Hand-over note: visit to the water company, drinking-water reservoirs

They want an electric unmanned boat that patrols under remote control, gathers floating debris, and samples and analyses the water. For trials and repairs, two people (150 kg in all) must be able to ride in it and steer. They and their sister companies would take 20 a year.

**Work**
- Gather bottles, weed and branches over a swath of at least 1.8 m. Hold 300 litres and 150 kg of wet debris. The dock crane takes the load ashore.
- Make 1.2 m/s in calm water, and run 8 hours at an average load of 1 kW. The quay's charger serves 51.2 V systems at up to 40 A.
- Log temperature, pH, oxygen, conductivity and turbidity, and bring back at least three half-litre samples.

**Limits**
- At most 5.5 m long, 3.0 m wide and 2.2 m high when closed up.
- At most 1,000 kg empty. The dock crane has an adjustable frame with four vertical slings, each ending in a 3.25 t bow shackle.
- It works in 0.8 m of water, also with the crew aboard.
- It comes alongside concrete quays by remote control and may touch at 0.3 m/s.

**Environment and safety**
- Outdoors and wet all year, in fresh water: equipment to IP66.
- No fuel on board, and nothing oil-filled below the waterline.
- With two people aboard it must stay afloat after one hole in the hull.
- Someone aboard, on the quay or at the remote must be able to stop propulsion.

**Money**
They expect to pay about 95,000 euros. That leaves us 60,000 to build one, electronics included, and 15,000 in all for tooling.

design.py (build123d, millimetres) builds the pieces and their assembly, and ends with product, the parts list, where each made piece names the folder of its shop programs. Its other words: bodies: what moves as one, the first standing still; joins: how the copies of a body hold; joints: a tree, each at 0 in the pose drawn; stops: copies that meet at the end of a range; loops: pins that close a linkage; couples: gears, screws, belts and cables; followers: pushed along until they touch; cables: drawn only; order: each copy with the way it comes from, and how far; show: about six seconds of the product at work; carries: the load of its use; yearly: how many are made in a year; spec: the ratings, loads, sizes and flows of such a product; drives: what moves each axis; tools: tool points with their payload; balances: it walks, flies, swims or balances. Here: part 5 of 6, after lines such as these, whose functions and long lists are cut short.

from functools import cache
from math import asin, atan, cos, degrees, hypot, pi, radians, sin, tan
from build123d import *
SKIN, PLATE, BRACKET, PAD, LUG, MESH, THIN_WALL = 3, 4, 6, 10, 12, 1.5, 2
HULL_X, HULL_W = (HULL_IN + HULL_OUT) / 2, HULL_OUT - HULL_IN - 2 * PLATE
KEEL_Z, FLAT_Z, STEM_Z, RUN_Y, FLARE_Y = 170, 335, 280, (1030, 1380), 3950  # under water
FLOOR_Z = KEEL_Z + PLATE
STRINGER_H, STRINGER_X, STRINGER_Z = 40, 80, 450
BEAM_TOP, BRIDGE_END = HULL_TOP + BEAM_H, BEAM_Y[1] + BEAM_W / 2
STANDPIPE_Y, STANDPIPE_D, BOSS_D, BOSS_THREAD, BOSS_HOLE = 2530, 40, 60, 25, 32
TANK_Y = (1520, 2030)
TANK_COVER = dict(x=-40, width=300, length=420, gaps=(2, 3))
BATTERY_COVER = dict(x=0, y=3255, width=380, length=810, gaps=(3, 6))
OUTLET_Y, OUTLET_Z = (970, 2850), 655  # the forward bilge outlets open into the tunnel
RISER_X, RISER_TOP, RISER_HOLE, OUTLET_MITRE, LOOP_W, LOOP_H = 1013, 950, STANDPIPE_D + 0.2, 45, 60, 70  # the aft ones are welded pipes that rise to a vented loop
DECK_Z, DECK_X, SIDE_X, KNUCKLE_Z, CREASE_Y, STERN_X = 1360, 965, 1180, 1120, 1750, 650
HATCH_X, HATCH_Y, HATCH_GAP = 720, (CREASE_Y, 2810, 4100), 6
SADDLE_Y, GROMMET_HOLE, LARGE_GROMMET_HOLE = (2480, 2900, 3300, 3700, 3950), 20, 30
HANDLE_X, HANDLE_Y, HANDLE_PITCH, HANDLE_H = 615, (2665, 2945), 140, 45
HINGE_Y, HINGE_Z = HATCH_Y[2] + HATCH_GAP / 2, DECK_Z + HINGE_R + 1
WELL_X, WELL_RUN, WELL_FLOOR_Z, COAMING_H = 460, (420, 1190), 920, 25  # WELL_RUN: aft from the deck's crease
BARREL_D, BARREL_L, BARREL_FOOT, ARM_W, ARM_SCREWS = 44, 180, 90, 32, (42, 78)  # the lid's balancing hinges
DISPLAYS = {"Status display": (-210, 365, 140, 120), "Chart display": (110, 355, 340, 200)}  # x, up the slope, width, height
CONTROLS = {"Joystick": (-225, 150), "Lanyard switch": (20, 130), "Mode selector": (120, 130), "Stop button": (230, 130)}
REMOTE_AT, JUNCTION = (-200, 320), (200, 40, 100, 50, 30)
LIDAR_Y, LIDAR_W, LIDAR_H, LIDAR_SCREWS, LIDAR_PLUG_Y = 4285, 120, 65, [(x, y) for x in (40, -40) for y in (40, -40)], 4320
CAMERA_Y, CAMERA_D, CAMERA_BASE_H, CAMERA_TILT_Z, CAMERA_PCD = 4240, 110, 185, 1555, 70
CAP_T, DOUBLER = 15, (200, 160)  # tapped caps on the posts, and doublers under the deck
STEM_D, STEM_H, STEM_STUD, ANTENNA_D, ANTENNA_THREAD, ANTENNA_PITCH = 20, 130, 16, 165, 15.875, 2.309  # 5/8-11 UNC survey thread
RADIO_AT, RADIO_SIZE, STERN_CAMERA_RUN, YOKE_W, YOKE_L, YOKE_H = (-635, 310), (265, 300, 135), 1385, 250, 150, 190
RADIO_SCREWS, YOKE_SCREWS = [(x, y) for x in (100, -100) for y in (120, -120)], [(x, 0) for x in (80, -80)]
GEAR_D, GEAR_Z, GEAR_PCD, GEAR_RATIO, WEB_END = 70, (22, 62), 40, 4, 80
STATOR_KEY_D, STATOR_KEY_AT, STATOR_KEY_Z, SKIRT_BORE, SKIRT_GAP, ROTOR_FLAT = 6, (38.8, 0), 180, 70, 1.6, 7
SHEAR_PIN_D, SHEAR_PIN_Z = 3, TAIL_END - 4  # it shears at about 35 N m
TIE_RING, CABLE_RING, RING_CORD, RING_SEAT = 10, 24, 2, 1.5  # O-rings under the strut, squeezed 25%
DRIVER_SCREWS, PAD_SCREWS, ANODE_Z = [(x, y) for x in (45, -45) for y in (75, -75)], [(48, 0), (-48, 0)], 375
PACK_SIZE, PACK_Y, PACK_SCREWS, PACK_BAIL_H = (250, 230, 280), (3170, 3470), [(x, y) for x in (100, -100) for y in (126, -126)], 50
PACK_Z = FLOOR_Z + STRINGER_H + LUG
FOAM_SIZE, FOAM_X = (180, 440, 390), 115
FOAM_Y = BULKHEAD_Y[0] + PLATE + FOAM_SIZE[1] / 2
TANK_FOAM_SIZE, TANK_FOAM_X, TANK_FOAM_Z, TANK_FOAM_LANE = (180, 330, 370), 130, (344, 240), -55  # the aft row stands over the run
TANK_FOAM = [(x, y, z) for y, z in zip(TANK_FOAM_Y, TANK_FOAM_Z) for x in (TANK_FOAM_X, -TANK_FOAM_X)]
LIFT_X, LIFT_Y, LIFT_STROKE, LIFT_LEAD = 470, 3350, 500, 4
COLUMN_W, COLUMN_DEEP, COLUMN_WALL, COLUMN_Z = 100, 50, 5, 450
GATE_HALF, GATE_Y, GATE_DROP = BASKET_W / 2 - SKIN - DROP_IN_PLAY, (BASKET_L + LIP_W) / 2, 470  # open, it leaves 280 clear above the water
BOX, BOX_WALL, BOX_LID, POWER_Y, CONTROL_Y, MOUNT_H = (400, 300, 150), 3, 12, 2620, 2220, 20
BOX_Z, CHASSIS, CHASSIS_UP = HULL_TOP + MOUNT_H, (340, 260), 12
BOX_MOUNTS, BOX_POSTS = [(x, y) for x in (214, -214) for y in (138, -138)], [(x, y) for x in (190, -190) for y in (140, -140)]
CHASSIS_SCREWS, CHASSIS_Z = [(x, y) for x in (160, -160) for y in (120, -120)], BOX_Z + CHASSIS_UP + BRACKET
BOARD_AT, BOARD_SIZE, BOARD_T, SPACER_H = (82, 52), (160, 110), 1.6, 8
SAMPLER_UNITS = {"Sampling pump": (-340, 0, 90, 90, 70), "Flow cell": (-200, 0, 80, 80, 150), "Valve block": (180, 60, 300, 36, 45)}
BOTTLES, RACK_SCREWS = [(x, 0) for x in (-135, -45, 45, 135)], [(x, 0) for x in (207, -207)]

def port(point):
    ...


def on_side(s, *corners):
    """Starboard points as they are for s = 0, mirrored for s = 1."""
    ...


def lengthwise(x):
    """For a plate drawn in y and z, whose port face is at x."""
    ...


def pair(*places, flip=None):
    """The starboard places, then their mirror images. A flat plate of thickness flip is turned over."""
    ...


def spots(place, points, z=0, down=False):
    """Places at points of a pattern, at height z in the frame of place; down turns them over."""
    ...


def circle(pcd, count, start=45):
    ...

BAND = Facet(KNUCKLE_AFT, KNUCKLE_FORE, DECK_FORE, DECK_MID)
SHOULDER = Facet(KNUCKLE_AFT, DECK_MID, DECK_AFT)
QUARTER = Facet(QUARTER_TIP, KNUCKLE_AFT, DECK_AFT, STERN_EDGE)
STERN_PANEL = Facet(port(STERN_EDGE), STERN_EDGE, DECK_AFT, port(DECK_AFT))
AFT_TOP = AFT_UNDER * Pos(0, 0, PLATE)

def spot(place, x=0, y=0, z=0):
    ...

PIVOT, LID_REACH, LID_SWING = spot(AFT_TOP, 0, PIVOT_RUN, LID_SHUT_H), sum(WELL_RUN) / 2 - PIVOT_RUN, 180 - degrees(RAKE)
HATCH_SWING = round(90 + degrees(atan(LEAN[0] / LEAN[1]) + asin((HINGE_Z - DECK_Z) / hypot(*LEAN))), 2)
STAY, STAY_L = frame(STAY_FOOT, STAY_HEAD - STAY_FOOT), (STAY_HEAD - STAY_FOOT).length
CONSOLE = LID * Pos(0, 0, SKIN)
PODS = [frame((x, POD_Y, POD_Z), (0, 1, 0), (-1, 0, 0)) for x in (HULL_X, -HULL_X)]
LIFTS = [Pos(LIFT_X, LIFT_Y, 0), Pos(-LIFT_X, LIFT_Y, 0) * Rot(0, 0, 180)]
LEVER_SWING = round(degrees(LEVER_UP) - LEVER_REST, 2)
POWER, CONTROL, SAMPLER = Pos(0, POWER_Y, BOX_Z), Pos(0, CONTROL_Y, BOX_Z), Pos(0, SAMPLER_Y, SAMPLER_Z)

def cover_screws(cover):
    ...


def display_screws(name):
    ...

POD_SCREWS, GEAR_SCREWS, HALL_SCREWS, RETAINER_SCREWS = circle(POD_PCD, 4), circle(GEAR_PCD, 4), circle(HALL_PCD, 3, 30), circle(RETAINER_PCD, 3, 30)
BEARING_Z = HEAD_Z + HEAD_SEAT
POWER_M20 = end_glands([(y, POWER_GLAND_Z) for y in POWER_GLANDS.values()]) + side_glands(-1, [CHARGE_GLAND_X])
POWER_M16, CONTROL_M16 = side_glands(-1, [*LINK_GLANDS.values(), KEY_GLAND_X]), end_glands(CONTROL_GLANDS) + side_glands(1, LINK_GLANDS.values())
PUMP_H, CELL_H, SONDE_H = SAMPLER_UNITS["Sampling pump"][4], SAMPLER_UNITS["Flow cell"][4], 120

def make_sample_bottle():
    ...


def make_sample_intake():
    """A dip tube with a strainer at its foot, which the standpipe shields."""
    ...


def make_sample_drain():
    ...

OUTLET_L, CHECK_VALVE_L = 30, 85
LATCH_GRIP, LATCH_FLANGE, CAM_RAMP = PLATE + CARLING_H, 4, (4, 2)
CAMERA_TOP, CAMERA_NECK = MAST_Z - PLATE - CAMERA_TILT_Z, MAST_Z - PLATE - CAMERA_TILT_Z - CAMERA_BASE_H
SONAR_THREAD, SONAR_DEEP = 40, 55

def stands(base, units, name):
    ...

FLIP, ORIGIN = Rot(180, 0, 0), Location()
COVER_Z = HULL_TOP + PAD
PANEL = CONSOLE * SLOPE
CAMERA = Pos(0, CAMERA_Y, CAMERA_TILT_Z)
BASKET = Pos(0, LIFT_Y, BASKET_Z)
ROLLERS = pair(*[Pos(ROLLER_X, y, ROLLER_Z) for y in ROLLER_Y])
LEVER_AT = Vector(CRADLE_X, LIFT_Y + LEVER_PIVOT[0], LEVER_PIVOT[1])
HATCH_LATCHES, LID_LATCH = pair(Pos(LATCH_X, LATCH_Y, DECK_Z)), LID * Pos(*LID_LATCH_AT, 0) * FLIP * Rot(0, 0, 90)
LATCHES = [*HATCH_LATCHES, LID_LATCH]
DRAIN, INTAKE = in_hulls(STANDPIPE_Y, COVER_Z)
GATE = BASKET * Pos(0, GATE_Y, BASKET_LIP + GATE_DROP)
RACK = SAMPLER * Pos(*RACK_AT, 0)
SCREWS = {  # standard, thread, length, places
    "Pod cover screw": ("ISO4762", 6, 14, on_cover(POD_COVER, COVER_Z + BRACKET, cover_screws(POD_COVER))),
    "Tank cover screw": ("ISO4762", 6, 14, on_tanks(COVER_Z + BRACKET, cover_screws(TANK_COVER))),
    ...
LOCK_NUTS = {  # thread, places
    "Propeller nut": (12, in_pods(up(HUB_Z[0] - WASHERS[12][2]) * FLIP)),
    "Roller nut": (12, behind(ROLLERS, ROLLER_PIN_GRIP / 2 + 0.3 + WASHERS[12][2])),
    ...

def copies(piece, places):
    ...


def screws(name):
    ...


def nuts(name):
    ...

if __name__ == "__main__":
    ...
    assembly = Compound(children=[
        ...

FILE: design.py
        *copies(make_sample_bottle(), spots(RACK, BOTTLES)),  # Sample bottle
        INTAKE * make_sample_intake(),  # Sample intake-1
        DRAIN * make_sample_drain(),  # Sample drain-1
        *screws("Pod cover screw"),  # Pod cover screw
        *screws("Tank cover screw"),  # Tank cover screw
        *screws("Battery cover screw"),  # Battery cover screw
        *screws("Bow cover screw"),  # Bow cover screw
        *screws("Driver screw"),  # Driver screw
        *screws("Battery screw, nylon patch"),  # Battery screw, nylon patch
        *screws("Bilge pump screw"),  # Bilge pump screw
        *screws("Anode screw"),  # Anode screw
        *screws("Pod bolt, thread lock"),  # Pod bolt, thread lock
        *screws("Strut tie, thread lock"),  # Strut tie, thread lock
        *screws("Skeg screw, thread lock"),  # Skeg screw, thread lock
        *screws("Nose screw, thread lock"),  # Nose screw, thread lock
        *screws("Tail screw, thread lock"),  # Tail screw, thread lock
        *screws("Retainer screw, thread lock"),  # Retainer screw, thread lock
        *screws("Gearbox screw, thread lock"),  # Gearbox screw, thread lock
        *screws("Hall board screw"),  # Hall board screw
        *screws("Lift motor screw, thread lock"),  # Lift motor screw, thread lock
        *screws("Lead nut screw"),  # Lead nut screw
        *screws("Cradle screw"),  # Cradle screw
        *screws("Target screw"),  # Target screw
        *screws("Lever stop screw"),  # Lever stop screw
        *screws("Mount screw"),  # Mount screw
        *screws("Box lid screw"),  # Box lid screw
        *screws("Chassis screw"),  # Chassis screw
        *screws("Power unit screw"),  # Power unit screw
        *screws("Control unit screw"),  # Control unit screw
        *screws("Board screw"),  # Board screw
        *screws("Sampler screw"),  # Sampler screw
        *screws("Rack screw, thread lock"),  # Rack screw, thread lock
        *screws("Handle screw"),  # Handle screw
        *screws("Lid handle screw"),  # Lid handle screw
        *screws("Lid hinge bolt"),  # Lid hinge bolt
        *screws("Lid strap screw, thread lock"),  # Lid strap screw, thread lock
        *screws("Well screw"),  # Well screw
        *screws("Hinge deck screw"),  # Hinge deck screw
        *screws("Hinge hatch screw"),  # Hinge hatch screw
        *screws("Console screw"),  # Console screw
        *screws("Display screw"),  # Display screw
        *screws("Junction screw"),  # Junction screw
        *screws("Mast bolt"),  # Mast bolt
        *screws("Camera screw"),  # Camera screw
        *screws("Bracket screw"),  # Bracket screw
        *screws("Lidar screw, thread lock"),  # Lidar screw, thread lock
        *screws("Radio screw"),  # Radio screw
        *screws("Yoke bolt"),  # Yoke bolt
        *screws("Yoke clamp screw, thread lock"),  # Yoke clamp screw, thread lock
        *nuts("Propeller nut"),  # Propeller nut
        *nuts("Roller nut"),  # Roller nut
        *nuts("Mount nut"),  # Mount nut
        *nuts("Hinge nut"),  # Hinge nut
        *nuts("Latch nut"),  # Latch nut
        *nuts("Lever stop nut"),  # Lever stop nut
        *nuts("Lid hinge nut"),  # Lid hinge nut
        *nuts("Well nut"),  # Well nut
        *nuts("Console nut"),  # Console nut
        *nuts("Junction nut"),  # Junction nut
        *nuts("Buffer nut"),  # Buffer nut
        *nuts("Mast nut"),  # Mast nut
        *nuts("Bracket nut"),  # Bracket nut
        *nuts("Yoke nut"),  # Yoke nut
    ])


# ---------------------------------------------------------------- pieces
SHEET, BAR, PROFILE, STAINLESS, EPDM = "aluminium 5052-H32", "aluminium 6061-T6", "aluminium 6063-T6", "stainless steel 316", "rubber EPDM"
BLUE, PALE_BLUE, WHITE, BLACK, SLATE, SMOKE, GREY = "#2a5ca8 paint", "#5f8fd0 paint", "#f2f2f4 paint", "#14161c paint", "#22303f paint", "#5c565a paint", "#9a9ca0 paint"


def made(material, finish, *names):
    return {name: {"folder": name.lower().replace(" ", "_"), "material": material, "finish": finish} for name in names}


def bought(what, finish, material, grams, *threads):
    return {"bought": what, "finish": finish, "material": material, "grams": grams, **({"threads": [t for group in threads for t in group]} if threads else {})}


COARSE = {3: 0.5, 4: 0.7, 5: 0.8, 6: 1, 8: 1.25, 10: 1.5, 12: 1.75}


def thread(male, d, z0, z1, points=((0, 0),), pitch=None, place=ORIGIN):
    return [{"male": male, "d": d, "pitch": pitch or COARSE[d], "from": spot(place, x, y, z0), "to": spot(place, x, y, z1)} for x, y in points]


def gland_ports(d, places):
    return [t for p in places for t in thread(False, d, 0, -8, pitch=1.5, place=p)]


def box_threads():
    return thread(False, 6, BOX[2], BOX[2] - 16, BOX_POSTS) + thread(False, 5, CHASSIS_UP, BOX_WALL, CHASSIS_SCREWS)


def display_threads(name):
    return thread(False, 4, 0, 10, [(a - DISPLAYS[name][0], b - DISPLAYS[name][1]) for a, b in display_screws(name)])


BUSH_22, BUSH_25, BUSH_30 = (thread(True, d, 0, -length, pitch=1.5) for d, length in ((22, 16), (BOSS_THREAD, PAD), (30, 16)))
MOTOR = "frameless brushless motor 48 V 2 kW 5200 rpm 3.7 N m, keyed stator 76 x 60, rotor with D-bore, with thermistor and flying leads"
GEARBOX = "planetary gearbox 4:1, size 70, 30 N m"
LIFT_MOTOR = "worm gear motor 24 V 100 W 20:1, 180 rpm 3.8 N m, with Hall encoder, IP67"
LEAD_SCREW = "stainless lead screw Tr20x4 with bronze flange nut, ends machined"
DOME = "pan and tilt camera with two servo motors and encoders, PoE 48 V 15 W, IP66"
SAMPLING_PUMP = "peristaltic pump 24 V 12 W 1 L/min with gear motor, encoder and CAN driver, IP66"
HATCH_STAY = "stainless gas spring 250 N, 590 to 965, damped at both ends, with bushed eyes"
LOCKING_STAY = HATCH_STAY + " and a safety locking tube that drops in at full extension, press to release"
LID_BALANCE = "stainless counterbalance torque hinge, 180 degrees, two-way spring of 0.5 N m a degree from upright, friction 10 N m"
LATCH = "stainless quarter-turn compression latch with detents, grip 44"
BUTT_HINGE, LIDAR = "stainless butt hinge 130 x 80", "solid-state lidar PoE 48 V 12 W with sun shade, IP67"
BEACON, STATUS, CHART = "LED beacon 24 V 5 W, IP66, ", "battery monitor display 24 V 2 W, IP67", "chart display 14 inch 24 V 18 W with Ethernet, IP67"

PIECES = {
    **made(SHEET, BLACK, "Stern bulkhead", "Hull bottom", "Forefoot", "Inner side", "Outer side", "Bow plate", "Soffit", "Well side", "Well front", "Well floor", "Latch keeper",
           "Wing gusset", "Pod pad", "Pod flange", "Weed guard", "Skeg foot", "Skeg"),
    **made(SHEET, GREY, "Hull deck", "Bulkhead", "Hull frame", "Pod bulkhead", "Pod girder", "Gland boss", "Mounting pad", "Battery bearer", "Gland pad", "Pod cover ring", "Tank cover ring", "Battery cover ring", "Post doubler",
           "Bow cover ring", "Bow cover", "Stay fork",
           "Pod cover", "Tank cover", "Battery cover", "Bridge deck", "Web frame", "Aft frame", "Bow frame", "Hinge ledge", "Column foot", "Column cap", "Head guard", "Column stay", "Sampler base", "Bottle rack"),
    **made(SHEET, BLUE, "Side plate", "Quarter", "Undercut", "Undercut centre", "Fascia", "Fascia centre", "Stern ear", "Stern bracket", "Roller fork",
           "Mast foot", "Mast cheek", "Mast top", "Lidar bracket", "Camera yoke", "Lamp cap", "Lid strap"),
    **made(SHEET, PALE_BLUE, "Side deck", "Foredeck", "Aft deck", "Chin", "Chin centre", "Stern panel", "Coaming", "Cockpit lid", "Console", "Console cheek", "Bollard cap", "Antenna cap"),
    **made(SHEET, WHITE, "Side band", "Bow facet", "Brow", "Shoulder", "Lifting lug"),
    **made(SHEET, SLATE, "Transom"),
    **made(SHEET, SMOKE, "Aft hatch", "Fore hatch"),
    **made(SHEET, "aluminium", "Power chassis", "Control chassis"),
    **made(PROFILE, BLACK, "Cross beam", "Floor beam"),
    **made(BAR, BLACK, "Pod strut", "Lever peg"),
    **made(PROFILE, GREY, "Stringer", "Cable tray", "Carling", "Hatch beam", "Aft hatch rib", "Fore hatch rib", "Fore hatch stile", "Standpipe", "Outlet stub", "Outlet riser", "Lift column", "Rub rail", "Rail stub"),
    **made(PROFILE, BLUE, "Rail shelf", "Post", "Lamp post", "Whip post", "Sonar wedge"),
    **made(BAR, "black anodised aluminium", "Pod housing", "Pod nose", "Pod tail", "Thrust housing"),
    **made(STAINLESS, "stainless steel", "Propeller shaft", "Rotor shaft", "Bearing retainer", "Roller pin", "Clevis pin", "Antenna stem", "Cradle side", "Cradle tube", "Cradle fin",
           "Cradle shim", "Basket shell", "Basket back", "Basket lip", "Basket bail", "Basket eye", "Basket cleat", "Basket runner", "Gate guide", "Basket gate", "Gate bar"),
    **made("stainless steel 420", "stainless steel", "Seal sleeve"),
    **made("acetal (POM)", "#b9b6b2 plastic", "Roller", "Lift carriage", "Gate lever"),
    **made(EPDM, "black rubber", "Pod gasket"),
    **made("foam", "black rubber", "Pod cover gasket", "Tank cover gasket", "Battery cover gasket", "Bow cover gasket"),  # closed-cell EPDM sponge
    **made("FR4", "green", "Controller board", "Hall board"),
    "Motor stator": bought(MOTOR, "copper", "electrical steel M270-35A", 1250),
    "Motor rotor": bought(MOTOR, "steel", "steel", 680),
    "Hall magnet ring": bought("ten-pole magnet ring 36 x 16 x 5 for Hall encoder, poles indexed to its D-bore", "dark grey plastic", "ferrite", 18),
    "Gearbox ring": bought(GEARBOX, "blackened steel", "steel", 620, thread(False, 4, GEAR_Z[1], GEAR_Z[1] - 9.5, GEAR_SCREWS)),
    "Gearbox carrier": bought(GEARBOX, "steel", "steel", 270),
    "Gearbox sun": bought(GEARBOX, "steel", "steel", 35),
    **{f"{name} 2RS bearing {part} ring": {"bought": f"BEARING {number}"} for name, number in (("Rotor", 6001), ("Shaft", 6004), ("Lift", 6202)) for part in ("outer", "inner")},
    "Shaft seal": bought("radial shaft seal 20 x 35 x 7, stainless spring", "black rubber", "rubber NBR", 8),
    "Rotor wave washer": {**bought("wave spring washer 27 x 22 x 0.3 for a 6001 bearing, 2.7 high free, 70 N at 1.5", "steel", "spring steel", 0.5), "flexible": True},
    "Pod O-ring": {"bought": "ORING 79x3", "material": "rubber NBR"},
    "Stator O-ring": {"bought": f"ORING {SKIRT_BORE}x{RING_CORD}", "material": "rubber NBR"},
    "Tie O-ring": {"bought": f"ORING {TIE_RING}x{RING_CORD}", "material": "rubber NBR"},
    "Strut O-ring": {"bought": f"ORING {CABLE_RING}x{RING_CORD}", "material": "rubber NBR"},
    "Sealing washer": bought("bonded sealing washer M5, stainless with NBR lip", "stainless steel", STAINLESS, 0.3),
    "Shear pin": {"bought": f"ISO2338 {SHEAR_PIN_D}x30", "material": STAINLESS},
    "Right-hand propeller": bought("three-blade propeller 280 x 140, right hand, pin drive", "#e8661c plastic", "PA6-GF30", 380),
    "Left-hand propeller": bought("three-blade propeller 280 x 140, left hand, pin drive", "#e8661c plastic", "PA6-GF30", 380),
    "Motor driver": bought("brushless motor driver 48 V 100 A with Hall and thermistor inputs and CAN, potted, IP67", "#30343a paint", "aluminium", 1300, thread(False, 5, 0, -12, DRIVER_SCREWS)),
    "Battery pack": bought("lithium iron phosphate battery 51.2 V 50 Ah with BMS, protection, thermistor and 63 A fuse, IP67", "#e2c22e plastic", "ABS", 21500),
    "Battery isolator": bought("two-circuit battery isolator switch 60 V 200 A, IP67", "#c0281e plastic", "PA6-GF30", 450),
    "Bilge panel": bought("bilge pump panel with fused DC-DC converter 48 V to 24 V 10 A, four outputs with 3 A breakers, CAN alarm, IP67", "dark grey plastic", "PA6-GF30", 750),
    "Bilge pump": bought("bilge pump 24 V 40 W with level switch, IP68", "#c0281e plastic", "ABS", 420),
    "Bilge outlet": bought("through-hull fitting M22 x 1.5, bedded in marine sealant", "dark grey plastic", "PA6-GF30", 14, thread(True, 22, 0, -OUTLET_L, pitch=1.5)),
    "Non-return valve": bought("non-return valve M22 x 1.5 for 19 mm hose", "white plastic", "acetal (POM)", 40, thread(False, 22, -16, -OUTLET_L, pitch=1.5)),
    "Hose union": bought("bulkhead union M25 x 1.5 for 19 mm hose, with face seal", "dark grey plastic", "PA6-GF30", 30, BUSH_25),
    "Vented loop": bought("vented loop for 19 mm hose, M25 x 1.5 foot with face seal", "dark grey plastic", "PA6-GF30", 90, BUSH_25),
    "Anode": bought("magnesium anode for fresh water", "zinc", "magnesium", 170),
    "Foam block": bought("closed-cell buoyancy foam block 180 x 440 x 390", "#e9dfb4 plastic", "foam", 1000),
    "Tank foam": bought("closed-cell buoyancy foam block 180 x 330 x 370", "#e9dfb4 plastic", "foam", 700),
    **{name: bought("cable gland M20 x 1.5, IP68", "dark grey plastic", "PA6", 12, thread(True, 20, 0, -8, pitch=1.5)) for name in ("Deck power gland", "Box power gland")},
    **{name: {"bought": "GLAND M16"} for name in ("Deck signal gland", "Box signal gland", "Well gland")},
    "Pod gland": bought("cable gland M25 x 1.5 with five-hole insert, IP68", "dark grey plastic", "PA6", 20, thread(True, BOSS_THREAD, 0, -8, pitch=1.5)),
    "Gland nut": bought("gland lock nut M16 x 1.5", "dark grey plastic", "PA6", 2, thread(False, 16, 0, 4, pitch=1.5)),
    "Grommet": bought("open grommet for a 20 mm hole in 4 mm plate", "black rubber", EPDM, 3),
    "Large grommet": bought("open grommet for a 30 mm hole in 4 mm plate", "black rubber", EPDM, 3),
    "Sleeve grommet": bought("sleeve grommet for an 8 mm hole and 5 mm cable", "black rubber", EPDM, 0.5),
    "Cable saddle": bought("bonded cable saddle 52 x 21", "black plastic", "PA6", 6),
    "Rail plug": bought("end plug for 50 x 3 tube, bedded in marine sealant", "grey plastic", "ASA", 12),
    "Vent plug": bought("membrane vent plug M16 x 1.5, IP68", "dark grey plastic", "PA6", 5, thread(True, 16, 0, -8, pitch=1.5)),
    "Lead screw": bought(LEAD_SCREW, "stainless steel", STAINLESS, 1450, thread(True, 15, BEARING_Z + 11, BEARING_Z + 17, pitch=1)),
    "Lead nut": bought(LEAD_SCREW, "bronze", "phosphor bronze", 270),
    "Bearing lock nut": bought("self-locking bearing nut M15 x 1", "stainless steel", STAINLESS, 12, thread(False, 15, 0, 5, pitch=1)),
    "Screw bush": bought("flanged polymer plain bush 12 x 16 x 10", "#d8c25a plastic", "acetal (POM)", 2),
    "Lift motor": bought(LIFT_MOTOR, "#30343a paint", "aluminium", 2100),
    "Lift motor output": bought(LIFT_MOTOR, "steel", "steel", 110),
    **{name: bought("inductive proximity limit switch M12 24 V, flush, 4 mm range, IP68", "#e8a81c plastic", "PBT-GF30", 20, thread(True, 12, 0.3 - COLUMN_WALL, 30, pitch=1))
       for name in ("Limit switch", "Hatch switch")},
    "Switch nut": {"bought": "ISO4035 M12x1", "material": STAINLESS},
    "Power box": bought("die-cast enclosure 400 x 300 x 160, IP66, 14 gland ports", "#b4b8bc paint", "aluminium A380", 3400, box_threads(), gland_ports(20, POWER_M20), gland_ports(16, POWER_M16)),
    "Control box": bought("die-cast enclosure 400 x 300 x 160, IP66, 32 gland ports", "#b4b8bc paint", "aluminium A380", 3400, box_threads(), gland_ports(16, CONTROL_M16)),
    "Box lid": bought("enclosure lid 400 x 300 with gasket and membrane vent, IP66", "#b4b8bc paint", "aluminium A380", 1500),
    "Box mount": bought("rubber bobbin mount 24 x 20, M6 stud and socket", "black rubber", "rubber NR", 25, thread(True, 6, 0, -14), thread(False, 6, MOUNT_H, MOUNT_H - 10)),
    "Bus bar": bought("insulated bus bar 250 A, four M8 studs", "#c0281e plastic", "PA6-GF30", 320),
    "Drive fuse": bought("fuse 100 A 58 V in holder", "black plastic", "PA6-GF30", 90),
    "Charge fuse": bought("fuse 40 A 58 V in holder", "black plastic", "PA6-GF30", 45),
    "Contactor": bought("sealed contactor 200 A 48 V, coil 24 V 4 W", "black plastic", "PA6-GF30", 430),
    "Converter": bought("isolated DC-DC converter 48 V to 24 V 25 A, fused, with remote switch input", "aluminium", "aluminium", 1100),
    "Precharge unit": bought("precharge timer relay with resistor 48 V 50 W, fused, with a coil output delayed by 1.5 s", "brass", "aluminium", 90),
    "Computer": bought("fanless computer 24 V 40 W with four PoE ports, Ethernet and CAN", "#30343a paint", "aluminium", 950),
    "Satellite receiver": bought("dual-antenna GNSS receiver with inertial unit, USB 5 V 2 W", "#2f6fb0 paint", "aluminium", 320),
    "Lift driver": bought("two-channel DC motor driver 24 V 15 A with encoder, limit and interlock inputs and CAN", "#30343a paint", "aluminium", 260),

    "Board spacer": bought("hexagon spacer M3 x 8, male and female", "brass", "brass C360", 1, thread(True, 3, 0, -5), thread(False, 3, SPACER_H, 1.5)),
    "Sampling pump": bought(SAMPLING_PUMP, "white plastic", "PA6-GF30", 820),
    "Pump rotor": bought(SAMPLING_PUMP, "#2f6fb0 plastic", "acetal (POM)", 40),
    "Flow cell": bought("flow cell for a 42 mm sonde", "clear", "acrylic", 330, thread(False, 42, CELL_H, CELL_H - 15, pitch=2)),
    "Water sonde": bought("water quality sonde 24 V 1 W, IP68: temperature, pH, oxygen, conductivity, turbidity", "#2f6fb0 plastic", "PVC", 520, thread(True, 42, 0, -15, pitch=2)),
    "Valve block": bought("five-way solenoid valve block 24 V 4 W with CAN driver, IP66", "white plastic", "PTFE", 850),
    "Sample bottle": bought("sample bottle 500 ml with vented cap", "white plastic", "HDPE", 55),
    "Sample intake": bought("dip tube 16 x 550 with strainer and M25 deck fitting", "stainless steel", STAINLESS, 520, BUSH_25),
    "Sample drain": bought("hose tail M25 x 1.5 for 9 mm hose", "dark grey plastic", "PA6-GF30", 15, BUSH_25),
    **{name: bought("nylon bridge handle, 140 centres, M8 inserts", "black plastic", "PA6", 95, thread(False, 8, 0, 20, [(0, e * HANDLE_PITCH / 2) for e in (1, -1)])) for name in ("Hatch handle", "Lid handle")},
    "Hatch seal": bought("self-adhesive EPDM edge seal 7.5 x 4", "black rubber", EPDM, 110),
    "Latch body": bought(LATCH, "stainless steel", STAINLESS, 80, BUSH_22),
    "Latch lever": bought(LATCH, "stainless steel", STAINLESS, 160, thread(True, 8, 0.2 - LATCH_GRIP - PLATE, -LATCH_GRIP - 16)),
    "Latch cam": bought(LATCH, "stainless steel", STAINLESS, 30),
    "Hinge fixed leaf": bought(BUTT_HINGE, "#3a4150 paint", STAINLESS, 190),
    "Hinge moving leaf": bought(BUTT_HINGE, "#5c565a paint", STAINLESS, 150),
    "Stay tube": bought(HATCH_STAY, "stainless steel", STAINLESS, 650),
    "Stay rod": bought(HATCH_STAY, "stainless steel", STAINLESS, 400),
    "Locking stay tube": bought(LOCKING_STAY, "stainless steel", STAINLESS, 650),
    "Locking stay rod": bought(LOCKING_STAY, "stainless steel", STAINLESS, 800),
    "Lid hinge barrel": bought(LID_BALANCE, "stainless steel", STAINLESS, 1900),
    "Lid hinge arm": bought(LID_BALANCE, "stainless steel", STAINLESS, 440, thread(False, 8, 0, -LUG, [(0, y) for y in ARM_SCREWS])),
    "Coaming trim": bought("rubber edge trim for 3 mm plate", "#b4c0d4 rubber", EPDM, 210),
    "Hatch buffer": bought("rubber edge trim for 4 mm plate", "grey rubber", EPDM, 25),
    "Lid buffer": bought("conical rubber buffer 45 x 65, M8 stud", "black rubber", EPDM, 100, thread(True, 8, 0, 15)),
    "Pin clip": {"bought": "DIN6799 8", "material": STAINLESS},
    **{f"{colour} lamp base": bought(BEACON + colour.lower(), "#ece6d2 plastic", "PC", 210, thread(True, 12, 0, -CAP_T)) for colour in ("Red", "Green")},
    "Red lamp lens": bought(BEACON + "red", "#e0242c plastic", "PC", 140),
    "Green lamp lens": bought(BEACON + "green", "#1fb878 plastic", "PC", 140),
    "Satellite antenna": bought("GNSS survey antenna, 5/8-11 socket, IP67", "white plastic", "ASA", 450, thread(False, ANTENNA_THREAD, 0, 22, pitch=ANTENNA_PITCH)),
    "Whip antenna": bought("433 MHz whip antenna, M12 stud, IP67", "dark grey plastic", "ASA", 90, thread(True, 12, 0, -CAP_T)),
    "Lidar": bought(LIDAR, "#3b5578 paint", "aluminium", 900, thread(False, 4, 0, 10, LIDAR_SCREWS)),
    "Lidar shade": bought(LIDAR, "#e9dcc4 plastic", "ASA", 90),
    "Camera base": bought(DOME, "white plastic", "ASA", 1000, thread(False, 5, CAMERA_TOP, CAMERA_TOP - 14, circle(CAMERA_PCD, 4))),
    "Camera fork": bought(DOME, "black plastic", "ASA", 350),
    "Camera head": bought(DOME, "black plastic", "ASA", 400),
    "Radio box": bought("outdoor 4G router and 433 MHz data radio, PoE 48 V 12 W, IP67", "#f0eeea plastic", "ASA", 2600, thread(False, 6, 0, 16, RADIO_SCREWS)),
    "Stern camera": bought("fixed camera with floodlight, PoE 48 V 20 W, IP67", "#c4c6cc paint", "aluminium", 2400,
                           *[thread(False, 8, s * (YOKE_W / 2 - PLATE), s * (YOKE_W / 2 - PLATE - 20), place=lengthwise(0)) for s in (1, -1)]),
    "Sonar": bought("ultrasonic obstacle sensor 24 V 1 W, 5 m, CAN, IP68", "black plastic", "PBT-GF30", 70, thread(True, 30, 0, -SONAR_THREAD, pitch=1.5)),
    "Charging socket": bought("capped charging socket 58 V 40 A, IP67", "black plastic", "PA6-GF30", 110, BUSH_30),
    "Status display": bought(STATUS, "#8a9098 plastic", "ASA", 300, display_threads("Status display")),
    "Status screen": bought(STATUS, "#f4f4f6 plastic", "PC", 15),
    "Chart display": bought(CHART, "#1c2433 plastic", "ASA", 1700, display_threads("Chart display")),
    "Chart screen": bought(CHART, "#a9abbd plastic", "PC", 70),
    "Joystick": bought("two-axis Hall joystick 24 V, CAN, IP67", "#1c2433 plastic", "PA6-GF30", 160, BUSH_22),
    "Lanyard switch": bought("kill-cord switch 24 V 5 A, IP67", "#c0281e plastic", "PA6-GF30", 45, BUSH_22),
    "Main switch": bought("key switch 60 V 1 A, IP67", "black plastic", "PA6-GF30", 55, BUSH_22),
    "Mode selector": bought("local and remote selector switch 24 V, IP67", "black plastic", "PA6-GF30", 45, BUSH_22),
    **{name: bought("emergency stop button 24 V 5 A, IP67", "#d81e1e plastic", "PA6-GF30", 60, BUSH_22) for name in ("Stop button", "Deck stop button")},
    "Console junction": bought("seven-port M12 junction block with a seven-core trunk, IP67", "dark grey plastic", "PA6-GF30", 180),
    "Hand remote": bought("hand radio remote with screen and its own cells, IP66", "#4a4650 plastic", "ABS", 850),
    "Panel nut": bought("panel nut M22 x 1.5", "dark grey plastic", "PA6-GF30", 3, thread(False, 22, 0, 6, pitch=1.5)),
    "Large panel nut": bought("panel nut M30 x 1.5", "dark grey plastic", "PA6-GF30", 5, thread(False, 30, 0, 6, pitch=1.5)),
    **{name: {"bought": f"ISO7089 M{d}", "material": STAINLESS} for name, d in (("Roller washer", 12), ("Propeller washer", 12), ("Tie washer", 8))},
    **{name: {"bought": f"{standard} M{d}x{length}", "material": STAINLESS, "finish": "stainless steel"} for name, (standard, d, length, _) in SCREWS.items()},
    **{name: {"bought": f"ISO10511 M{d}", "material": STAINLESS, "finish": "stainless steel"} for name, (d, _) in LOCK_NUTS.items()},
}
PIECES["Antenna stem"]["threads"] = thread(True, 10, 0, -STEM_STUD) + thread(True, ANTENNA_THREAD, STEM_H, STEM_H + 18, pitch=ANTENNA_PITCH)
PIECES["Antenna cap"]["threads"] = thread(False, 10, CAP_T, 0)


# ---------------------------------------------------------------- what holds what
SIDES, HATCHES, BANDS = ("starboard", "port"), ("Aft hatch", "Fore hatch"), ("Side band-1", "Side band-2")


def each(name, count=1, first=1):
    return [f"{name}-{k}" for k in range(first, first + count)]


def half(name, s, per=1):
    """The copies on side s (0 starboard, 1 port) of a piece that has so many a side."""
    return each(name, per, s * per + 1)


def fasteners(name, s=None):
    count = len((SCREWS.get(name) or LOCK_NUTS[name])[-1])
    return each(name, count) if s is None else half(name, s, count // 2)


def joined(kind, names, *others):
    return [[a, b, kind] for a in names for b in others]


def matched(kind, names, others):
    return [[a, b, kind] for a, b in zip(names, others)]


def sided(s, *names):
    return [f"{name}-{s + 1}" for name in names]


def both_sides(kind, name, per, *others):
    """Joins each copy to the others on its own side; a numbered one serves both sides."""
    return [[a, b if b[-1].isdigit() else f"{b}-{s + 1}", kind] for s in (0, 1) for a in half(name, s, per) for b in others]


SEAMS = [  # pulsed MIG, continuous on the hulls and the skin; TIG on thin stainless
    ("Hull bottom", 1, "Stern bulkhead-1"), ("Pod pad", 1, "Hull bottom"), ("Pod bulkhead", 1, "Hull bottom", "Inner side", "Outer side", "Hull deck"),
    ("Pod girder", 2, "Hull bottom", "Stern bulkhead-1", "Pod bulkhead"), ("Standpipe", 1, "Hull bottom", "Hull deck"),
    ("Hull frame", 1, "Hull bottom", "Inner side", "Outer side"), ("Bulkhead", 3, "Hull bottom", "Inner side", "Outer side", "Hull deck"),
    ("Forefoot", 1, "Hull bottom", "Inner side", "Outer side", "Bow plate"), ("Inner side", 1, "Hull bottom", "Stern bulkhead-1", "Bridge deck-1"),
    ("Outer side", 1, "Hull bottom", "Stern bulkhead-1"), ("Bow plate", 1, "Inner side", "Outer side"), ("Wing gusset", 2, "Inner side", "Bow plate"),
    ("Hull deck", 1, "Inner side", "Outer side", "Bow plate", "Stern bulkhead-1", "Cross beam-1", "Cross beam-2", "Cross beam-3"),
    ("Gland pad", 2, "Hull deck"), ("Pod cover ring", 1, "Hull deck"), ("Tank cover ring", 2, "Hull deck"), ("Battery cover ring", 1, "Hull deck"), ("Cable tray", 1, "Cross beam-1", "Cross beam-2"),
    ("Bow cover ring", 1, "Hull deck"), ("Outlet stub", 1, "Outer side", "Outlet riser"), ("Outlet riser", 1, "Hull deck"), ("Lever peg", 1, "Inner side"), ("Cradle fin", 2, "Cradle side"),
    ("Lift column", 1, "Inner side", "Column foot", "Column cap", "Column stay"), ("Column stay", 1, "Hull deck"), ("Head guard", 2, "Column cap"),
    ("Well side", 1, "Bridge deck-1", "Stern bulkhead-1", "Well front-1", "Floor beam-1", "Well floor-1", "Aft deck-1"),
    ("Web frame", 4, "Hull deck", "Carling", "Side plate", "Side deck"), ("Aft frame", 1, "Hull deck", "Well side", "Side plate"),
    ("Carling", 1, "Hatch beam-1", "Hatch beam-2", "Side deck"), ("Soffit", 1, "Outer side", "Side plate"), ("Lifting lug", 2, "Side plate"),
    ("Bow facet", 1, "Side deck", "Foredeck-1", "Brow-1", "Undercut"), ("Sonar wedge", 2, "Undercut centre-1"),
    ("Shoulder", 1, "Aft deck-1", "Quarter"), ("Quarter", 1, "Side plate", "Stern panel-1", "Transom-1"), ("Side deck", 1, "Aft deck-1"),
    ("Chin", 1, "Side plate", "Chin centre-1", "Undercut", "Fascia"), ("Undercut", 1, "Side plate", "Undercut centre-1"), ("Fascia", 1, "Side plate", "Fascia centre-1"),
    ("Stern ear", 2, "Stern panel-1", "Transom-1", "Stern bracket"), ("Roller fork", 4, "Side plate"), ("Rub rail", 1, "Side plate"), ("Rail stub", 1, "Side plate"),
    ("Rail shelf", 1, "Side plate", "Rub rail"), ("Post", 2, "Side deck"), ("Post doubler", 2, "Side deck"), ("Lamp post", 1, "Foredeck-1", "Lamp cap"),
    ("Coaming", 1, "Aft deck-1"), ("Lid strap", 1, "Cockpit lid-1"), ("Console cheek", 1, "Console-1"), ("Mast cheek", 1, "Mast foot-1", "Mast top-1"),
    ("Pod flange", 1, "Pod strut", "Weed guard"), ("Skeg", 1, "Skeg foot"), ("Cradle side", 1, "Cradle tube-1", "Cradle tube-2"),
    ("Fore hatch stile", 1, "Fore hatch-1", "Fore hatch rib-1", "Fore hatch rib-2", "Fore hatch rib-3"), ("Gate guide", 1, "Basket shell-1", "Basket lip-1"),
]
JOINS = [
    *(j for seam in SEAMS for j in both_sides("weld", *seam)),
    *(j for s in (0, 1) for j in matched("weld", half("Stringer", s, 4), [f"{name}-{s + 1}" for name in ("Hull bottom", "Hull bottom", "Outer side", "Inner side")])),
    *(j for s in (0, 1) for j in joined("weld", half("Battery bearer", s, 4), *half("Stringer", s, 4)[:2])),
    *(j for s in (0, 1) for j in joined("weld", [*sided(s, "Side plate", "Side deck", "Bow facet", "Shoulder"), *half("Lifting lug", s, 2)], BANDS[s])),
    *matched("weld", each("Gland boss", 8), each("Hull bottom", 2) + 2 * each("Hull deck", 2) + each("Outlet riser", 2)),
    *both_sides("weld", "Mounting pad", 2, "Hull bottom"), *joined("weld", each("Mounting pad", 2, 5), "Stern bulkhead-1"),
    *joined("weld", ["Bridge deck-1", "Cross beam-4", "Well floor-1", "Aft deck-1", "Latch keeper-1"], "Stern bulkhead-1"),
    *joined("weld", ["Well front-1", "Sampler base-1", "Cross beam-1", "Cross beam-2"], "Bridge deck-1"),
    *joined("weld", ["Cross beam-3", "Hinge ledge-1", "Foredeck-1"], "Bow frame-1"),
    *joined("weld", ["Hinge ledge-1", "Brow-1"], "Foredeck-1"),
    *joined("weld", ["Brow-1", "Chin centre-1"], "Undercut centre-1"),
    *joined("weld", ["Aft deck-1", "Transom-1"], "Stern panel-1"),
    *matched("weld", ["Fascia centre-1", "Whip post-1", "Whip post-1", "Well floor-1"], ["Chin centre-1", "Aft deck-1", "Lamp cap-3", "Well front-1"]),
    *matched("weld", each("Lifting lug", 4), ["Aft frame-1", "Web frame-4", "Aft frame-2", "Web frame-8"]),
    *both_sides("weld", "Stay fork", 2, "Hull deck"), *joined("weld", each("Stay fork", 4, 5), "Fore hatch-1"),
    *matched("weld", each("Post", 4), each("Bollard cap", 2) + each("Antenna cap", 2)),
    *(j for name in HATCHES for j in joined("weld", each(f"{name} rib", 3), f"{name}-1")),
    *joined("weld", ["Basket back-1", "Basket lip-1", *each("Basket bail", 2), *each("Basket cleat", 4), *each("Basket runner", 2)], "Basket shell-1"),
    *matched("weld", each("Basket eye", 4), 2 * each("Basket bail", 2)), *joined("weld", each("Basket cleat", 4), *each("Basket runner", 2)),
    *matched("weld", each("Cradle fin", 4), 2 * each("Cradle tube", 2)), ["Gate bar-1", "Basket gate-1", "weld"],
    # Rotor, magnet ring and seal sleeve are set in retaining compound; plugs, outlets, saddles, trim and foam in polyurethane sealant.
    *both_sides("glue", "Rotor shaft", 1, "Motor rotor", "Hall magnet ring"), *both_sides("glue", "Seal sleeve", 1, "Propeller shaft"),
    *both_sides("glue", "Bilge outlet", 1, "Inner side"), *joined("glue", each("Coaming", 2), "Coaming trim-1"),
    *(j for s in (0, 1) for j in matched("glue", half("Tank foam", s, len(TANK_FOAM)), 2 * sided(s, "Pod bulkhead") + 2 * half("Bulkhead", s, 3)[2:])),
    *matched("press", each("Rotor 2RS bearing inner ring", 4)[1::2], each("Rotor shaft", 2)), *both_sides("press", "Shaft 2RS bearing inner ring", 2, "Propeller shaft"),
    *both_sides("press", "Shaft seal", 2, "Pod tail"), *both_sides("press", "Screw bush", 1, "Column foot"),
    *matched("glue", each("Foam block", 4), [c for s in (0, 1) for c in half("Stringer", s, 4)[:2]]),
    *(j for s in (0, 1) for j in joined("glue", half("Foam block", s, 2), half("Bulkhead", s, 3)[0])), ["Hatch seal-1", "Aft hatch-1", "glue"],
    *(j for name, count in (("Pod", 1), ("Tank", 2), ("Battery", 1), ("Bow", 1)) for j in both_sides("glue", f"{name} cover gasket", count, "Hull deck")),
    *joined("rests", each("Sample bottle", 4), "Sampler base-1"),
    *matched("snap", each("Pin clip", 6), each("Clevis pin", 6)),
    *matched("glue", each("Rail plug", 8), [f"{name}-{s}" for s in (1, 2) for name in ("Rub rail", "Rub rail", "Rail stub", "Rail stub")]),
    *both_sides("glue", "Cable saddle", len(SADDLE_Y), "Carling"), ["Hatch buffer-1", "Mast top-1", "glue"],
    # What stands on the posts is screwed or pushed home in neutral silicone sealant, which locks it and keeps rain out.
    *matched("glue", [*sided(0, "Red lamp base", "Green lamp base", "Whip antenna"), *each("Sleeve grommet", 2)], each("Lamp cap", 3) + each("Antenna cap", 2)),
    # The sealed lamps and displays come with their lenses and cover glasses bonded on.
    *matched("glue", sided(0, "Red lamp lens", "Green lamp lens", "Status screen", "Chart screen"), sided(0, "Red lamp base", "Green lamp base", "Status display", "Chart display")),
]

# ---------------------------------------------------------------- what moves
PROPELLERS = ("Right-hand propeller-1", "Left-hand propeller-1")
STAYS = [[f"{name} {part}-1" for part in ("tube", "rod")] for name in ("Locking stay", "Stay")]

BODIES = {
    "hull": ["Stern bulkhead-1"],
    **{f"{side} propeller": [PROPELLERS[s], *sided(s, "Propeller shaft", "Seal sleeve", "Gearbox carrier", "Shear pin", "Propeller washer", "Propeller nut"), *half("Shaft 2RS bearing inner ring", s, 2)] for s, side in enumerate(SIDES)},
    **{f"{side} rotor": [*sided(s, "Rotor shaft", "Motor rotor", "Hall magnet ring", "Gearbox sun"), *half("Rotor 2RS bearing inner ring", s, 2)] for s, side in enumerate(SIDES)},
    **{f"{side} lift screw": sided(s, "Lead screw", "Lift 2RS bearing inner ring", "Bearing lock nut", "Lift motor output") for s, side in enumerate(SIDES)},
    "cradle": [*(c for name in ("Lift carriage", "Lead nut", "Cradle shim", "Cradle side", "Cradle tube", "Target screw", "Lever stop screw", "Lever stop nut") for c in each(name, 2)),
               *each("Cradle fin", 4), *each("Clevis pin", 2, 5), *each("Pin clip", 2, 5), *fasteners("Lead nut screw"), *fasteners("Cradle screw")],
    "basket": ["Basket shell-1", "Basket back-1", "Basket lip-1", *(c for name in ("Basket bail", "Basket runner", "Gate guide") for c in each(name, 2)), *each("Basket cleat", 4), *each("Basket eye", 4)],
    "gate": ["Basket gate-1", "Gate bar-1"], **{f"{side} gate lever": sided(s, "Gate lever") for s, side in enumerate(SIDES)},
    "camera fork": ["Camera fork-1"], "camera head": ["Camera head-1"], "pump rotor": ["Pump rotor-1"], "remote": ["Hand remote-1"],
    "aft hatch": ["Aft hatch-1", "Hatch seal-1", *each("Aft hatch rib", 3), *half("Hatch handle", 0, 2), *fasteners("Handle screw", 0)],
    "fore hatch": ["Fore hatch-1", *each("Fore hatch rib", 3), *half("Hatch handle", 1, 2), *fasteners("Handle screw", 1), *each("Hinge moving leaf", 2), *fasteners("Hinge hatch screw"), *fasteners("Hinge nut"),
                   *each("Fore hatch stile", 2), *each("Latch body", 2), *each("Panel nut", 2, 8), *each("Stay fork", 4, 5), *(f"{name}-{k}" for name in ("Clevis pin", "Pin clip") for k in (2, 4))],
    **{f"{side} stay {part}": [copy] for side, stay in zip(SIDES, STAYS) for part, copy in zip(("tube", "rod"), stay)},
    **{f"{place} latch": sided(k, "Latch lever", "Latch cam", "Latch nut") for k, place in enumerate((*SIDES, "lid"))},
    "cockpit lid": [*sided(0, "Cockpit lid", "Lid handle", "Console", "Status screen", "Chart screen", "Console junction", *DISPLAYS, *CONTROLS), *each("Panel nut", 4), "Latch body-3", "Panel nut-11",
                    *(c for name in ("Lid strap", "Lid hinge arm", "Lid buffer", "Console cheek") for c in each(name, 2)), *fasteners("Lid strap screw, thread lock"),
                    *(c for name in ("Console screw", "Console nut", "Display screw", "Junction screw", "Junction nut", "Buffer nut", "Lid handle screw") for c in fasteners(name))],
    **{f"roller {k}": [f"Roller-{k}"] for k in (1, 2, 3, 4)},
}
UP, BELOW, AHEAD, ASTERN, RIGHT = Vector(0, 0, 1), Vector(0, 0, -1), Vector(0, 1, 0), Vector(0, -1, 0), Vector(1, 0, 0)
OUTBOARD = (RIGHT, -RIGHT)
UNLATCHED = {f"{side} latch": 90 for side in SIDES}


def joint(name, kind, moves, at, axis, on="hull", **more):
    return {"name": name, "type": kind, "on": on, "moves": moves, "at": at, "axis": axis, **more}


JOINTS = [
    *(joint(f"{side} {part}", "hinge", f"{side} {part}", pod.position, AHEAD) for side, pod in zip(SIDES, PODS) for part in ("propeller", "rotor")),
    joint("basket lift", "slide", "cradle", (0, LIFT_Y, COLUMN_Z), UP, range=[0, LIFT_STROKE]),
    *(joint(f"{side} lift screw", "hinge", f"{side} lift screw", spot(lift, z=BEARING_Z), UP) for side, lift in zip(SIDES, LIFTS)),
    joint("basket removal", "slide", "basket", BASKET.position, UP, on="cradle", range=[0, 700], lifts_off=True, comes_out=True, after={"basket lift": LIFT_STROKE, **UNLATCHED, "fore hatch": HATCH_SWING}),
    *(joint(f"{side} gate lever", "hinge", f"{side} gate lever", on_side(s, LEVER_AT)[0], -RIGHT, on="cradle", range=[0, LEVER_SWING]) for s, side in enumerate(SIDES)),
    joint("basket gate", "slide", "gate", GATE.position, BELOW, on="basket", range=[0, GATE_DROP], lifts_off=True, comes_out=True),
    joint("camera pan", "hinge", "camera fork", CAMERA.position, UP, range=[-180, 180]),
    joint("camera tilt", "hinge", "camera head", CAMERA.position, RIGHT, on="camera fork", range=[-75, 15]),
    joint("sampling pump", "hinge", "pump rotor", spot(stands(SAMPLER, SAMPLER_UNITS, "Sampling pump"), z=PUMP_H - 30), UP),
    *(joint(f"{side} latch", "hinge", f"{side} latch", LATCHES[s].position, (BELOW, UP)[s], on="fore hatch", range=[0, 90], holds_by=sided(s, "Latch body", "Latch lever")) for s, side in enumerate(SIDES)),
    joint("fore hatch", "hinge", "fore hatch", (0, HINGE_Y, HINGE_Z), -RIGHT, range=[0, HATCH_SWING], holds_by=STAYS[0], after=UNLATCHED),
    # Two gas springs of 250 N balance the shut hatch and carry it up to the mast's trim, where the starboard one locks.
    *(j for side, stay in zip(SIDES, pair(STAY)) for j in (
        joint(f"{side} stay swing", "hinge", f"{side} stay rod", stay.position, RIGHT),
        joint(f"{side} stay length", "slide", f"{side} stay tube", spot(stay, z=STAY_L / 2), Plane(stay).z_dir, on=f"{side} stay rod"))),
    # The hinges' springs balance the lid's 83 N m within 14, and their friction of 2 x 10 N m holds it wherever it is let go; 40 N at the handle moves it.
    joint("cockpit lid", "hinge", "cockpit lid", PIVOT, RIGHT, range=[0, round(LID_SWING, 2)], holds_by=["Lid hinge barrel-1", "Lid hinge arm-1"]),
    joint("lid latch", "hinge", "lid latch", LID_LATCH.position, UP, on="cockpit lid", range=[0, 90], holds_by=["Latch body-3", "Latch lever-3"], after={"cockpit lid": round(LID_SWING, 2)}),
    joint("aft hatch", "slide", "aft hatch", (0, sum(HATCH_Y[:2]) / 2, DECK_Z), UP, range=[0, 300], lifts_off=True, comes_out=True, after={"cockpit lid": round(LID_SWING, 2), **UNLATCHED}),
    joint("remote", "slide", "remote", spot(CONSOLE, *REMOTE_AT), UP, range=[0, 1400], loose=True),
    *(joint(f"roller {k}", "hinge", f"roller {k}", place.position, UP) for k, place in enumerate(ROLLERS, 1)),
]
LOOPS = [{"between": [f"{side} stay tube", "fore hatch"], "at": spot(stay, z=STAY_L), "axis": RIGHT} for side, stay in zip(SIDES, pair(STAY))]
FOLLOWERS = [*({"joint": f"{side} gate lever", "between": sided(s, "Gate lever", "Lever peg"), "toward": 1} for s, side in enumerate(SIDES)),
             {"joint": "basket gate", "between": ["Gate bar-1", "Gate lever-1"], "toward": 1}]
STOPS = [{"joint": name, "at": at, "between": between} for name, at, *between in (
    ("basket lift", 0, "Lift carriage-1", "Column foot-1"), ("basket lift", LIFT_STROKE, "Lift carriage-1", "Column cap-1"), ("basket removal", 0, "Basket runner-1", "Cradle tube-1"),
    ("basket gate", GATE_DROP, "Basket gate-1", "Basket lip-1"), *((f"{side} gate lever", LEVER_SWING, *sided(s, "Gate lever", "Lever stop screw")) for s, side in enumerate(SIDES)),
    ("fore hatch", 0, "Fore hatch-1", "Hatch beam-2"), ("fore hatch", HATCH_SWING, "Fore hatch-1", "Hatch buffer-1"), ("aft hatch", 0, "Aft hatch-1", "Carling-1"),
    ("cockpit lid", 0, "Lid buffer-1", "Aft hatch-1"), ("cockpit lid", round(LID_SWING, 2), "Cockpit lid-1", "Coaming trim-1"))]
COUPLES = [c for s, side in enumerate(SIDES) for c in (
    {"follows": f"{side} rotor", "drive": f"{side} propeller", "ratio": GEAR_RATIO, "between": sided(s, "Gearbox sun", "Gearbox carrier"), "unit": True},
    {"follows": f"{side} lift screw", "drive": "basket lift", "ratio": -360 / LIFT_LEAD, "between": sided(s, "Lead screw", "Lead nut"), "unit": True})]
DRIVES = [
    # 3.7 N m x 4 x 0.95 = 14 N m. At a pitch of half its diameter (KT 0.19, KQ 0.0175) the propeller takes that at 1300 rpm, for 540 N of static thrust.
    *({"joint": f"{side} propeller", "by": sided(s, "Motor stator", "Motor rotor"), "rated": 14, "peak": 28, "speed": 7800} for s, side in enumerate(SIDES)),
    # Two motors of 3.8 N m on self-locking Tr20x4 screws of 33% efficiency give 3900 N; each homes on its own limit switches, and their encoders keep them level.
    {"joint": "basket lift", "by": ["Lift motor-1", "Lift motor output-1"], "rated": 3000, "peak": 3900, "speed": 12},
    {"joint": "camera pan", "by": ["Camera base-1", "Camera fork-1"], "rated": 0.5, "peak": 0.8, "speed": 60},
    {"joint": "camera tilt", "by": ["Camera fork-1", "Camera head-1"], "rated": 0.3, "peak": 0.5, "speed": 60},
    {"joint": "sampling pump", "by": ["Sampling pump-1", "Pump rotor-1"], "rated": 0.4, "peak": 1, "speed": 1200},
]


# ---------------------------------------------------------------- order of assembly
def put(names, *moves):
    """moves lead from the piece's place outward."""
    if len(moves) > 1:
        return {"put": names, "path": moves}
    return {"put": names, "from": moves[0].normalized(), "travel": round(moves[0].length)} if moves else {"put": names}


def group(name, *steps):
    return {"group": name, "steps": list(steps)}


def facet_steps(names, facet):
    return [put([name], way * 400) for name, way in zip(names, (facet.plane.z_dir, port(facet.plane.z_dir)))]


def normal(place, travel):
    return Plane(place).z_dir * travel


HIGH = UP * 1500


def hull_steps(s):
    out, stringers = OUTBOARD[s], half("Stringer", s, 4)
    return [put(sided(s, "Hull bottom"), AHEAD * 600), put(sided(s, "Pod pad"), BELOW * 200), put([*half("Mounting pad", s, 2), *sided(s, "Gland boss", "Standpipe"), *stringers[:2]], HIGH),
            put([*half("Battery bearer", s, 4), *half("Pod girder", s, 2)], HIGH),
            put([*sided(s, "Pod bulkhead", "Hull frame"), *half("Bulkhead", s, 3)], HIGH), put(stringers[2:3], out * 200), put(stringers[3:], out * -200),
            put(sided(s, "Forefoot"), BELOW * 150), put(sided(s, "Inner side"), out * -300), put(sided(s, "Outer side"), out * 300), put(sided(s, "Bow plate"), (AHEAD - out) * 300),
            put(half("Wing gusset", s, 2), ASTERN * 200, out * -100, HIGH), put(sided(s, "Lever peg"), out * -100, HIGH),
            group(f"{SIDES[s]} outlet", put(sided(s, "Outlet riser")), put(sided(s, "Outlet stub"), out * 100)), put([f"@{SIDES[s]} outlet"], out * -100, HIGH),
            put(sided(s, "Hull deck"), HIGH), put([*sided(s, "Pod cover ring", "Battery cover ring", "Bow cover ring"), *half("Tank cover ring", s, 2), *half("Gland pad", s, 2), *each("Gland boss", 8)[2 + s::2]], HIGH)]


def body_steps(s):
    out = OUTBOARD[s]
    return [put(sided(s, "Soffit"), out * 300), put([*half("Web frame", s, 4), *sided(s, "Aft frame")], HIGH), put(sided(s, "Carling"), HIGH), put(sided(s, "Side plate"), out * 300),
            group(f"{SIDES[s]} deck", put(sided(s, "Side deck")), put(half("Post doubler", s, 2), BELOW * 100)), put([f"@{SIDES[s]} deck"], HIGH)]


def trim_steps(s):
    out = OUTBOARD[s] * 300
    return [put(sided(s, "Rub rail", "Rail stub"), out), put(sided(s, "Rail shelf"), out), put(half("Roller fork", s, 4), out)]


def pod_steps(s):
    fore, aft, name = AHEAD * 400, ASTERN * 400, SIDES[s]
    rotor, shaft = ([[f"{kind} 2RS bearing {part} ring-{2 * s + k}" for part in ("outer", "inner")] for k in (1, 2)] for kind in ("Rotor", "Shaft"))
    rings, seals = half("Pod O-ring", s, 2), half("Shaft seal", s, 2)
    return [
        group(f"{name} shaft", put(sided(s, "Propeller shaft")), put(shaft[0], aft), put(shaft[1], fore), put(sided(s, "Seal sleeve"), aft)),
        group(f"{name} tail", put(sided(s, "Pod tail")), put([f"@{name} shaft"], fore), put(sided(s, "Bearing retainer"), fore),
              put(fasteners("Retainer screw, thread lock", s), fore), put(seals[:1], aft), put(seals[1:], aft), put(rings[:1], fore)),
        group(f"{name} rotor", put(sided(s, "Rotor shaft")), put(sided(s, "Hall magnet ring"), aft), put(sided(s, "Motor rotor"), fore), put(rotor[1], fore)),
        group(f"{name} nose", put(sided(s, "Pod nose")), put(rings[1:], aft), put(sided(s, "Rotor wave washer"), aft)),
        group(f"{name} strut", put(sided(s, "Pod flange")), put(sided(s, "Pod strut"), BELOW * 200), put(sided(s, "Weed guard"), aft)),
        group(f"{name} skeg", put(sided(s, "Skeg foot")), put(sided(s, "Skeg"), BELOW * 200)),
        group(f"{name} pod", put(sided(s, "Pod housing")), put(rotor[0], aft), put(sided(s, "Gearbox ring", "Gearbox carrier", "Gearbox sun"), aft), put(fasteners("Gearbox screw, thread lock", s), fore),
              put(half("Board spacer", s, 3), fore), put(sided(s, "Hall board"), fore), put(fasteners("Hall board screw", s), fore), put(sided(s, "Motor stator"), fore),
              put(sided(s, "Stator O-ring"), fore), put([f"@{name} rotor"], fore), put([f"@{name} nose"], fore), put(fasteners("Nose screw, thread lock", s), fore), put([f"@{name} tail"], aft), put(fasteners("Tail screw, thread lock", s), aft),
              put([*half("Tie O-ring", s, 2), *sided(s, "Strut O-ring")], UP * 200), put([f"@{name} strut"], UP * 20, ASTERN * 600), put(half("Tie washer", s, 2), UP * 200), put(fasteners("Strut tie, thread lock", s), UP * 200),
              put(sided(s, "Shear pin"), UP * 60, aft), put([PROPELLERS[s]], aft), put(sided(s, "Propeller washer"), aft), put(sided(s, "Propeller nut"), aft),
              put([f"@{name} skeg"], BELOW * 200), put(fasteners("Skeg screw, thread lock", s), BELOW * 200), put(sided(s, "Pod gasket"), UP * 200)),
        put([f"@{name} pod"], BELOW * 400), put(fasteners("Pod bolt, thread lock", s), BELOW * 400)]


def outfit_steps(s):
    """The pod's room is reached through the cockpit's side, the tanks through the aft hatch, the batteries and the bow through the fore hatch."""
    inboard, name = OUTBOARD[s] * -1, SIDES[s]
    pumps, pump_screws, pack_screws = half("Bilge pump", s, 2), fasteners("Bilge pump screw", s), fasteners("Battery screw, nylon patch", s)
    power, signal, vents = half("Deck power gland", s, 4), half("Deck signal gland", s, 4), half("Vent plug", s, 2)

    def by_well(z):
        return UP * (WELL_FLOOR_Z + 140 - z), inboard * HULL_X, HIGH

    def by_hatch(z, astern=0):
        return UP * (WELL_FLOOR_Z - z), *[ASTERN * astern] * (astern > 0), inboard * 480, HIGH

    def by_aft_tank(z):
        return UP * (BEAM_TOP + 60 - z), AHEAD * 40, inboard * 480, AHEAD * (TANK_Y[1] - TANK_Y[0]), HIGH

    outlet, by_bow = (inboard * -220, AHEAD * 150, *by_hatch(OUTLET_Z)), (UP * 200, inboard * 600, ASTERN * 100, HIGH)
    on_edge = {"at": on_side(s, (HULL_X - BATTERY_COVER["width"] / 2, 0, COVER_Z))[0], "axis": ASTERN * OUTBOARD[s].X, "angle": 90}
    return [
        put(sided(s, "Bilge outlet"), inboard * 200), put([f"Panel nut-{5 + s}"], *outlet), put(sided(s, "Non-return valve"), *outlet),
        put(sided(s, "Hose union"), *by_well(COVER_Z)), put(sided(s, "Vented loop"), *by_well(RISER_TOP + 80)),
        put(pumps[:1], UP * 20, AHEAD * 40, *by_well(FLAT_Z)), put(pump_screws[:2], *by_well(FLAT_Z)), put(pumps[1:], *by_hatch(FLOOR_Z)), put(pump_screws[2:], *by_hatch(FLOOR_Z)),
        *(put([copy], inboard * (x - TANK_FOAM_LANE), AHEAD * (TANK_Y[0] - y), *by_aft_tank(z)) for copy, (x, y, z) in zip(half("Tank foam", s, len(TANK_FOAM)), TANK_FOAM)),
        *(put(copies, *path) for k, path in enumerate((by_aft_tank(COVER_Z), by_hatch(COVER_Z)))
          for copies in ([f"Tank cover gasket-{2 * s + k + 1}"], [f"Tank cover-{2 * s + k + 1}"], [*half("Tank cover screw", 2 * s + k, len(cover_screws(TANK_COVER))), f"Vent plug-{2 * s + k + 5}"])),
        *(put(copies, *by_bow) for copies in (sided(s, "Bow cover gasket"), sided(s, "Bow cover"), [*fasteners("Bow cover screw", s), f"Vent plug-{s + 9}"])),
        group(f"{name} pod cover", put(sided(s, "Pod cover")), put(sided(s, "Motor driver"), BELOW * 200), put(half("Sealing washer", s, 4), UP * 200), put(fasteners("Driver screw", s), UP * 200)),
        put(sided(s, "Pod gland"), *by_well(FLAT_Z)), put(sided(s, "Pod cover gasket"), *by_well(COVER_Z)), put([f"@{name} pod cover"], *by_well(COVER_Z)), put(fasteners("Pod cover screw", s), *by_well(COVER_Z)),
        *(put([copy], UP * 35, AHEAD * (3115 - FOAM_Y), inboard * x, *by_hatch(FLOOR_Z + STRINGER_H + 35, 47)) for copy, x in zip(half("Foam block", s, 2), (FOAM_X, -FOAM_X))),
        *(put(copies, *by_hatch(PACK_Z, y - 3050)) for k, y in enumerate(PACK_Y) for copies in ([f"Battery pack-{2 * s + k + 1}"], pack_screws[4 * k:4 * k + 4])),
        # the long cover and its gasket pass the lift's column on edge
        *({**put(sided(s, piece), HIGH), "turn": on_edge} for piece in ("Battery cover gasket", "Battery cover")), put(fasteners("Battery cover screw", s), UP * 200, AHEAD * 30, inboard * 480, HIGH),
        put([*power[:2], *signal[:2], vents[0]], *by_well(COVER_Z)), put([*power[2:], *signal[2:], vents[1]], HIGH),
        put(sided(s, "Anode"), ASTERN * 900), put(fasteners("Anode screw", s), ASTERN * 900)]


def lift_steps(s):
    name, inboard, flank = SIDES[s], OUTBOARD[s] * -200, (ASTERN, AHEAD)[s] * 100
    return [put(sided(s, "Screw bush"), UP * 30, inboard, HIGH),
            group(f"{name} carriage", put(sided(s, "Lift carriage")), put(sided(s, "Lead nut"), BELOW * 100), put(fasteners("Lead nut screw", s), BELOW * 100), put(sided(s, "Target screw"), flank)),
            put([f"@{name} carriage"], UP * 10, inboard, HIGH), put(sided(s, "Cradle shim"), inboard, HIGH),
            put(half("Limit switch", s, 2), flank, inboard, HIGH), put(half("Switch nut", s, 2), flank, inboard, HIGH),
            group(f"{name} screw", put(sided(s, "Lead screw")), put(sided(s, "Lift 2RS bearing outer ring", "Lift 2RS bearing inner ring"), UP * 100), put(sided(s, "Bearing lock nut"), UP * 100)),
            put(sided(s, "Thrust housing"), HIGH), put([f"@{name} screw"], HIGH), put(sided(s, "Lift motor", "Lift motor output"), HIGH), put(fasteners("Lift motor screw, thread lock", s), HIGH)]


def gland_steps(name, first, places):
    """One step for the glands of each wall."""
    ways = [tuple(round(v) for v in Plane(p).z_dir) for p in places]
    return [put([f"{name}-{first + k}" for k, w in enumerate(ways) if w == way], Vector(way) * 100) for way in dict.fromkeys(ways)]


LIFTED, ON_PANEL, ON_DECK = UP * 300, normal(PANEL, 200), normal(AFT_TOP, 600)
ORDER = [
    put(["Stern bulkhead-1"]), *hull_steps(0), *hull_steps(1), put(["Cross beam-4", *each("Mounting pad", 2, 5)], ASTERN * 300), put(["Bridge deck-1"], HIGH),
    put([*each("Cross beam", 3), "Sampler base-1"], HIGH), put(each("Cable tray", 2), HIGH),
    *(step for s, side in enumerate(SIDES) for step in (
        group(f"{side} column", put(sided(s, "Lift column")), put(sided(s, "Column foot"), BELOW * 100), put(sided(s, "Column cap"), UP * 100), put(half("Head guard", s, 2), UP * 200)),
        put([f"@{side} column"], OUTBOARD[s] * -300), put(sided(s, "Column stay"), OUTBOARD[s] * 100 + UP * 100, HIGH))),
    put(each("Well side", 2), HIGH), put(["Floor beam-1"], HIGH), put(["Well front-1"], HIGH), put(["Well floor-1"], HIGH),
    *body_steps(0), *body_steps(1), put([*each("Hatch beam", 2), "Bow frame-1"], HIGH), put(["Hinge ledge-1"], HIGH), put(["Foredeck-1"], HIGH), put(["Aft deck-1"], HIGH),
    *facet_steps(BANDS, BAND), *facet_steps(each("Shoulder", 2), SHOULDER), *facet_steps(each("Quarter", 2), QUARTER), put(each("Lifting lug", 4), HIGH), put(["Stern panel-1"], normal(STERN_PANEL.place, 400)), put(["Transom-1"], ASTERN * 400),
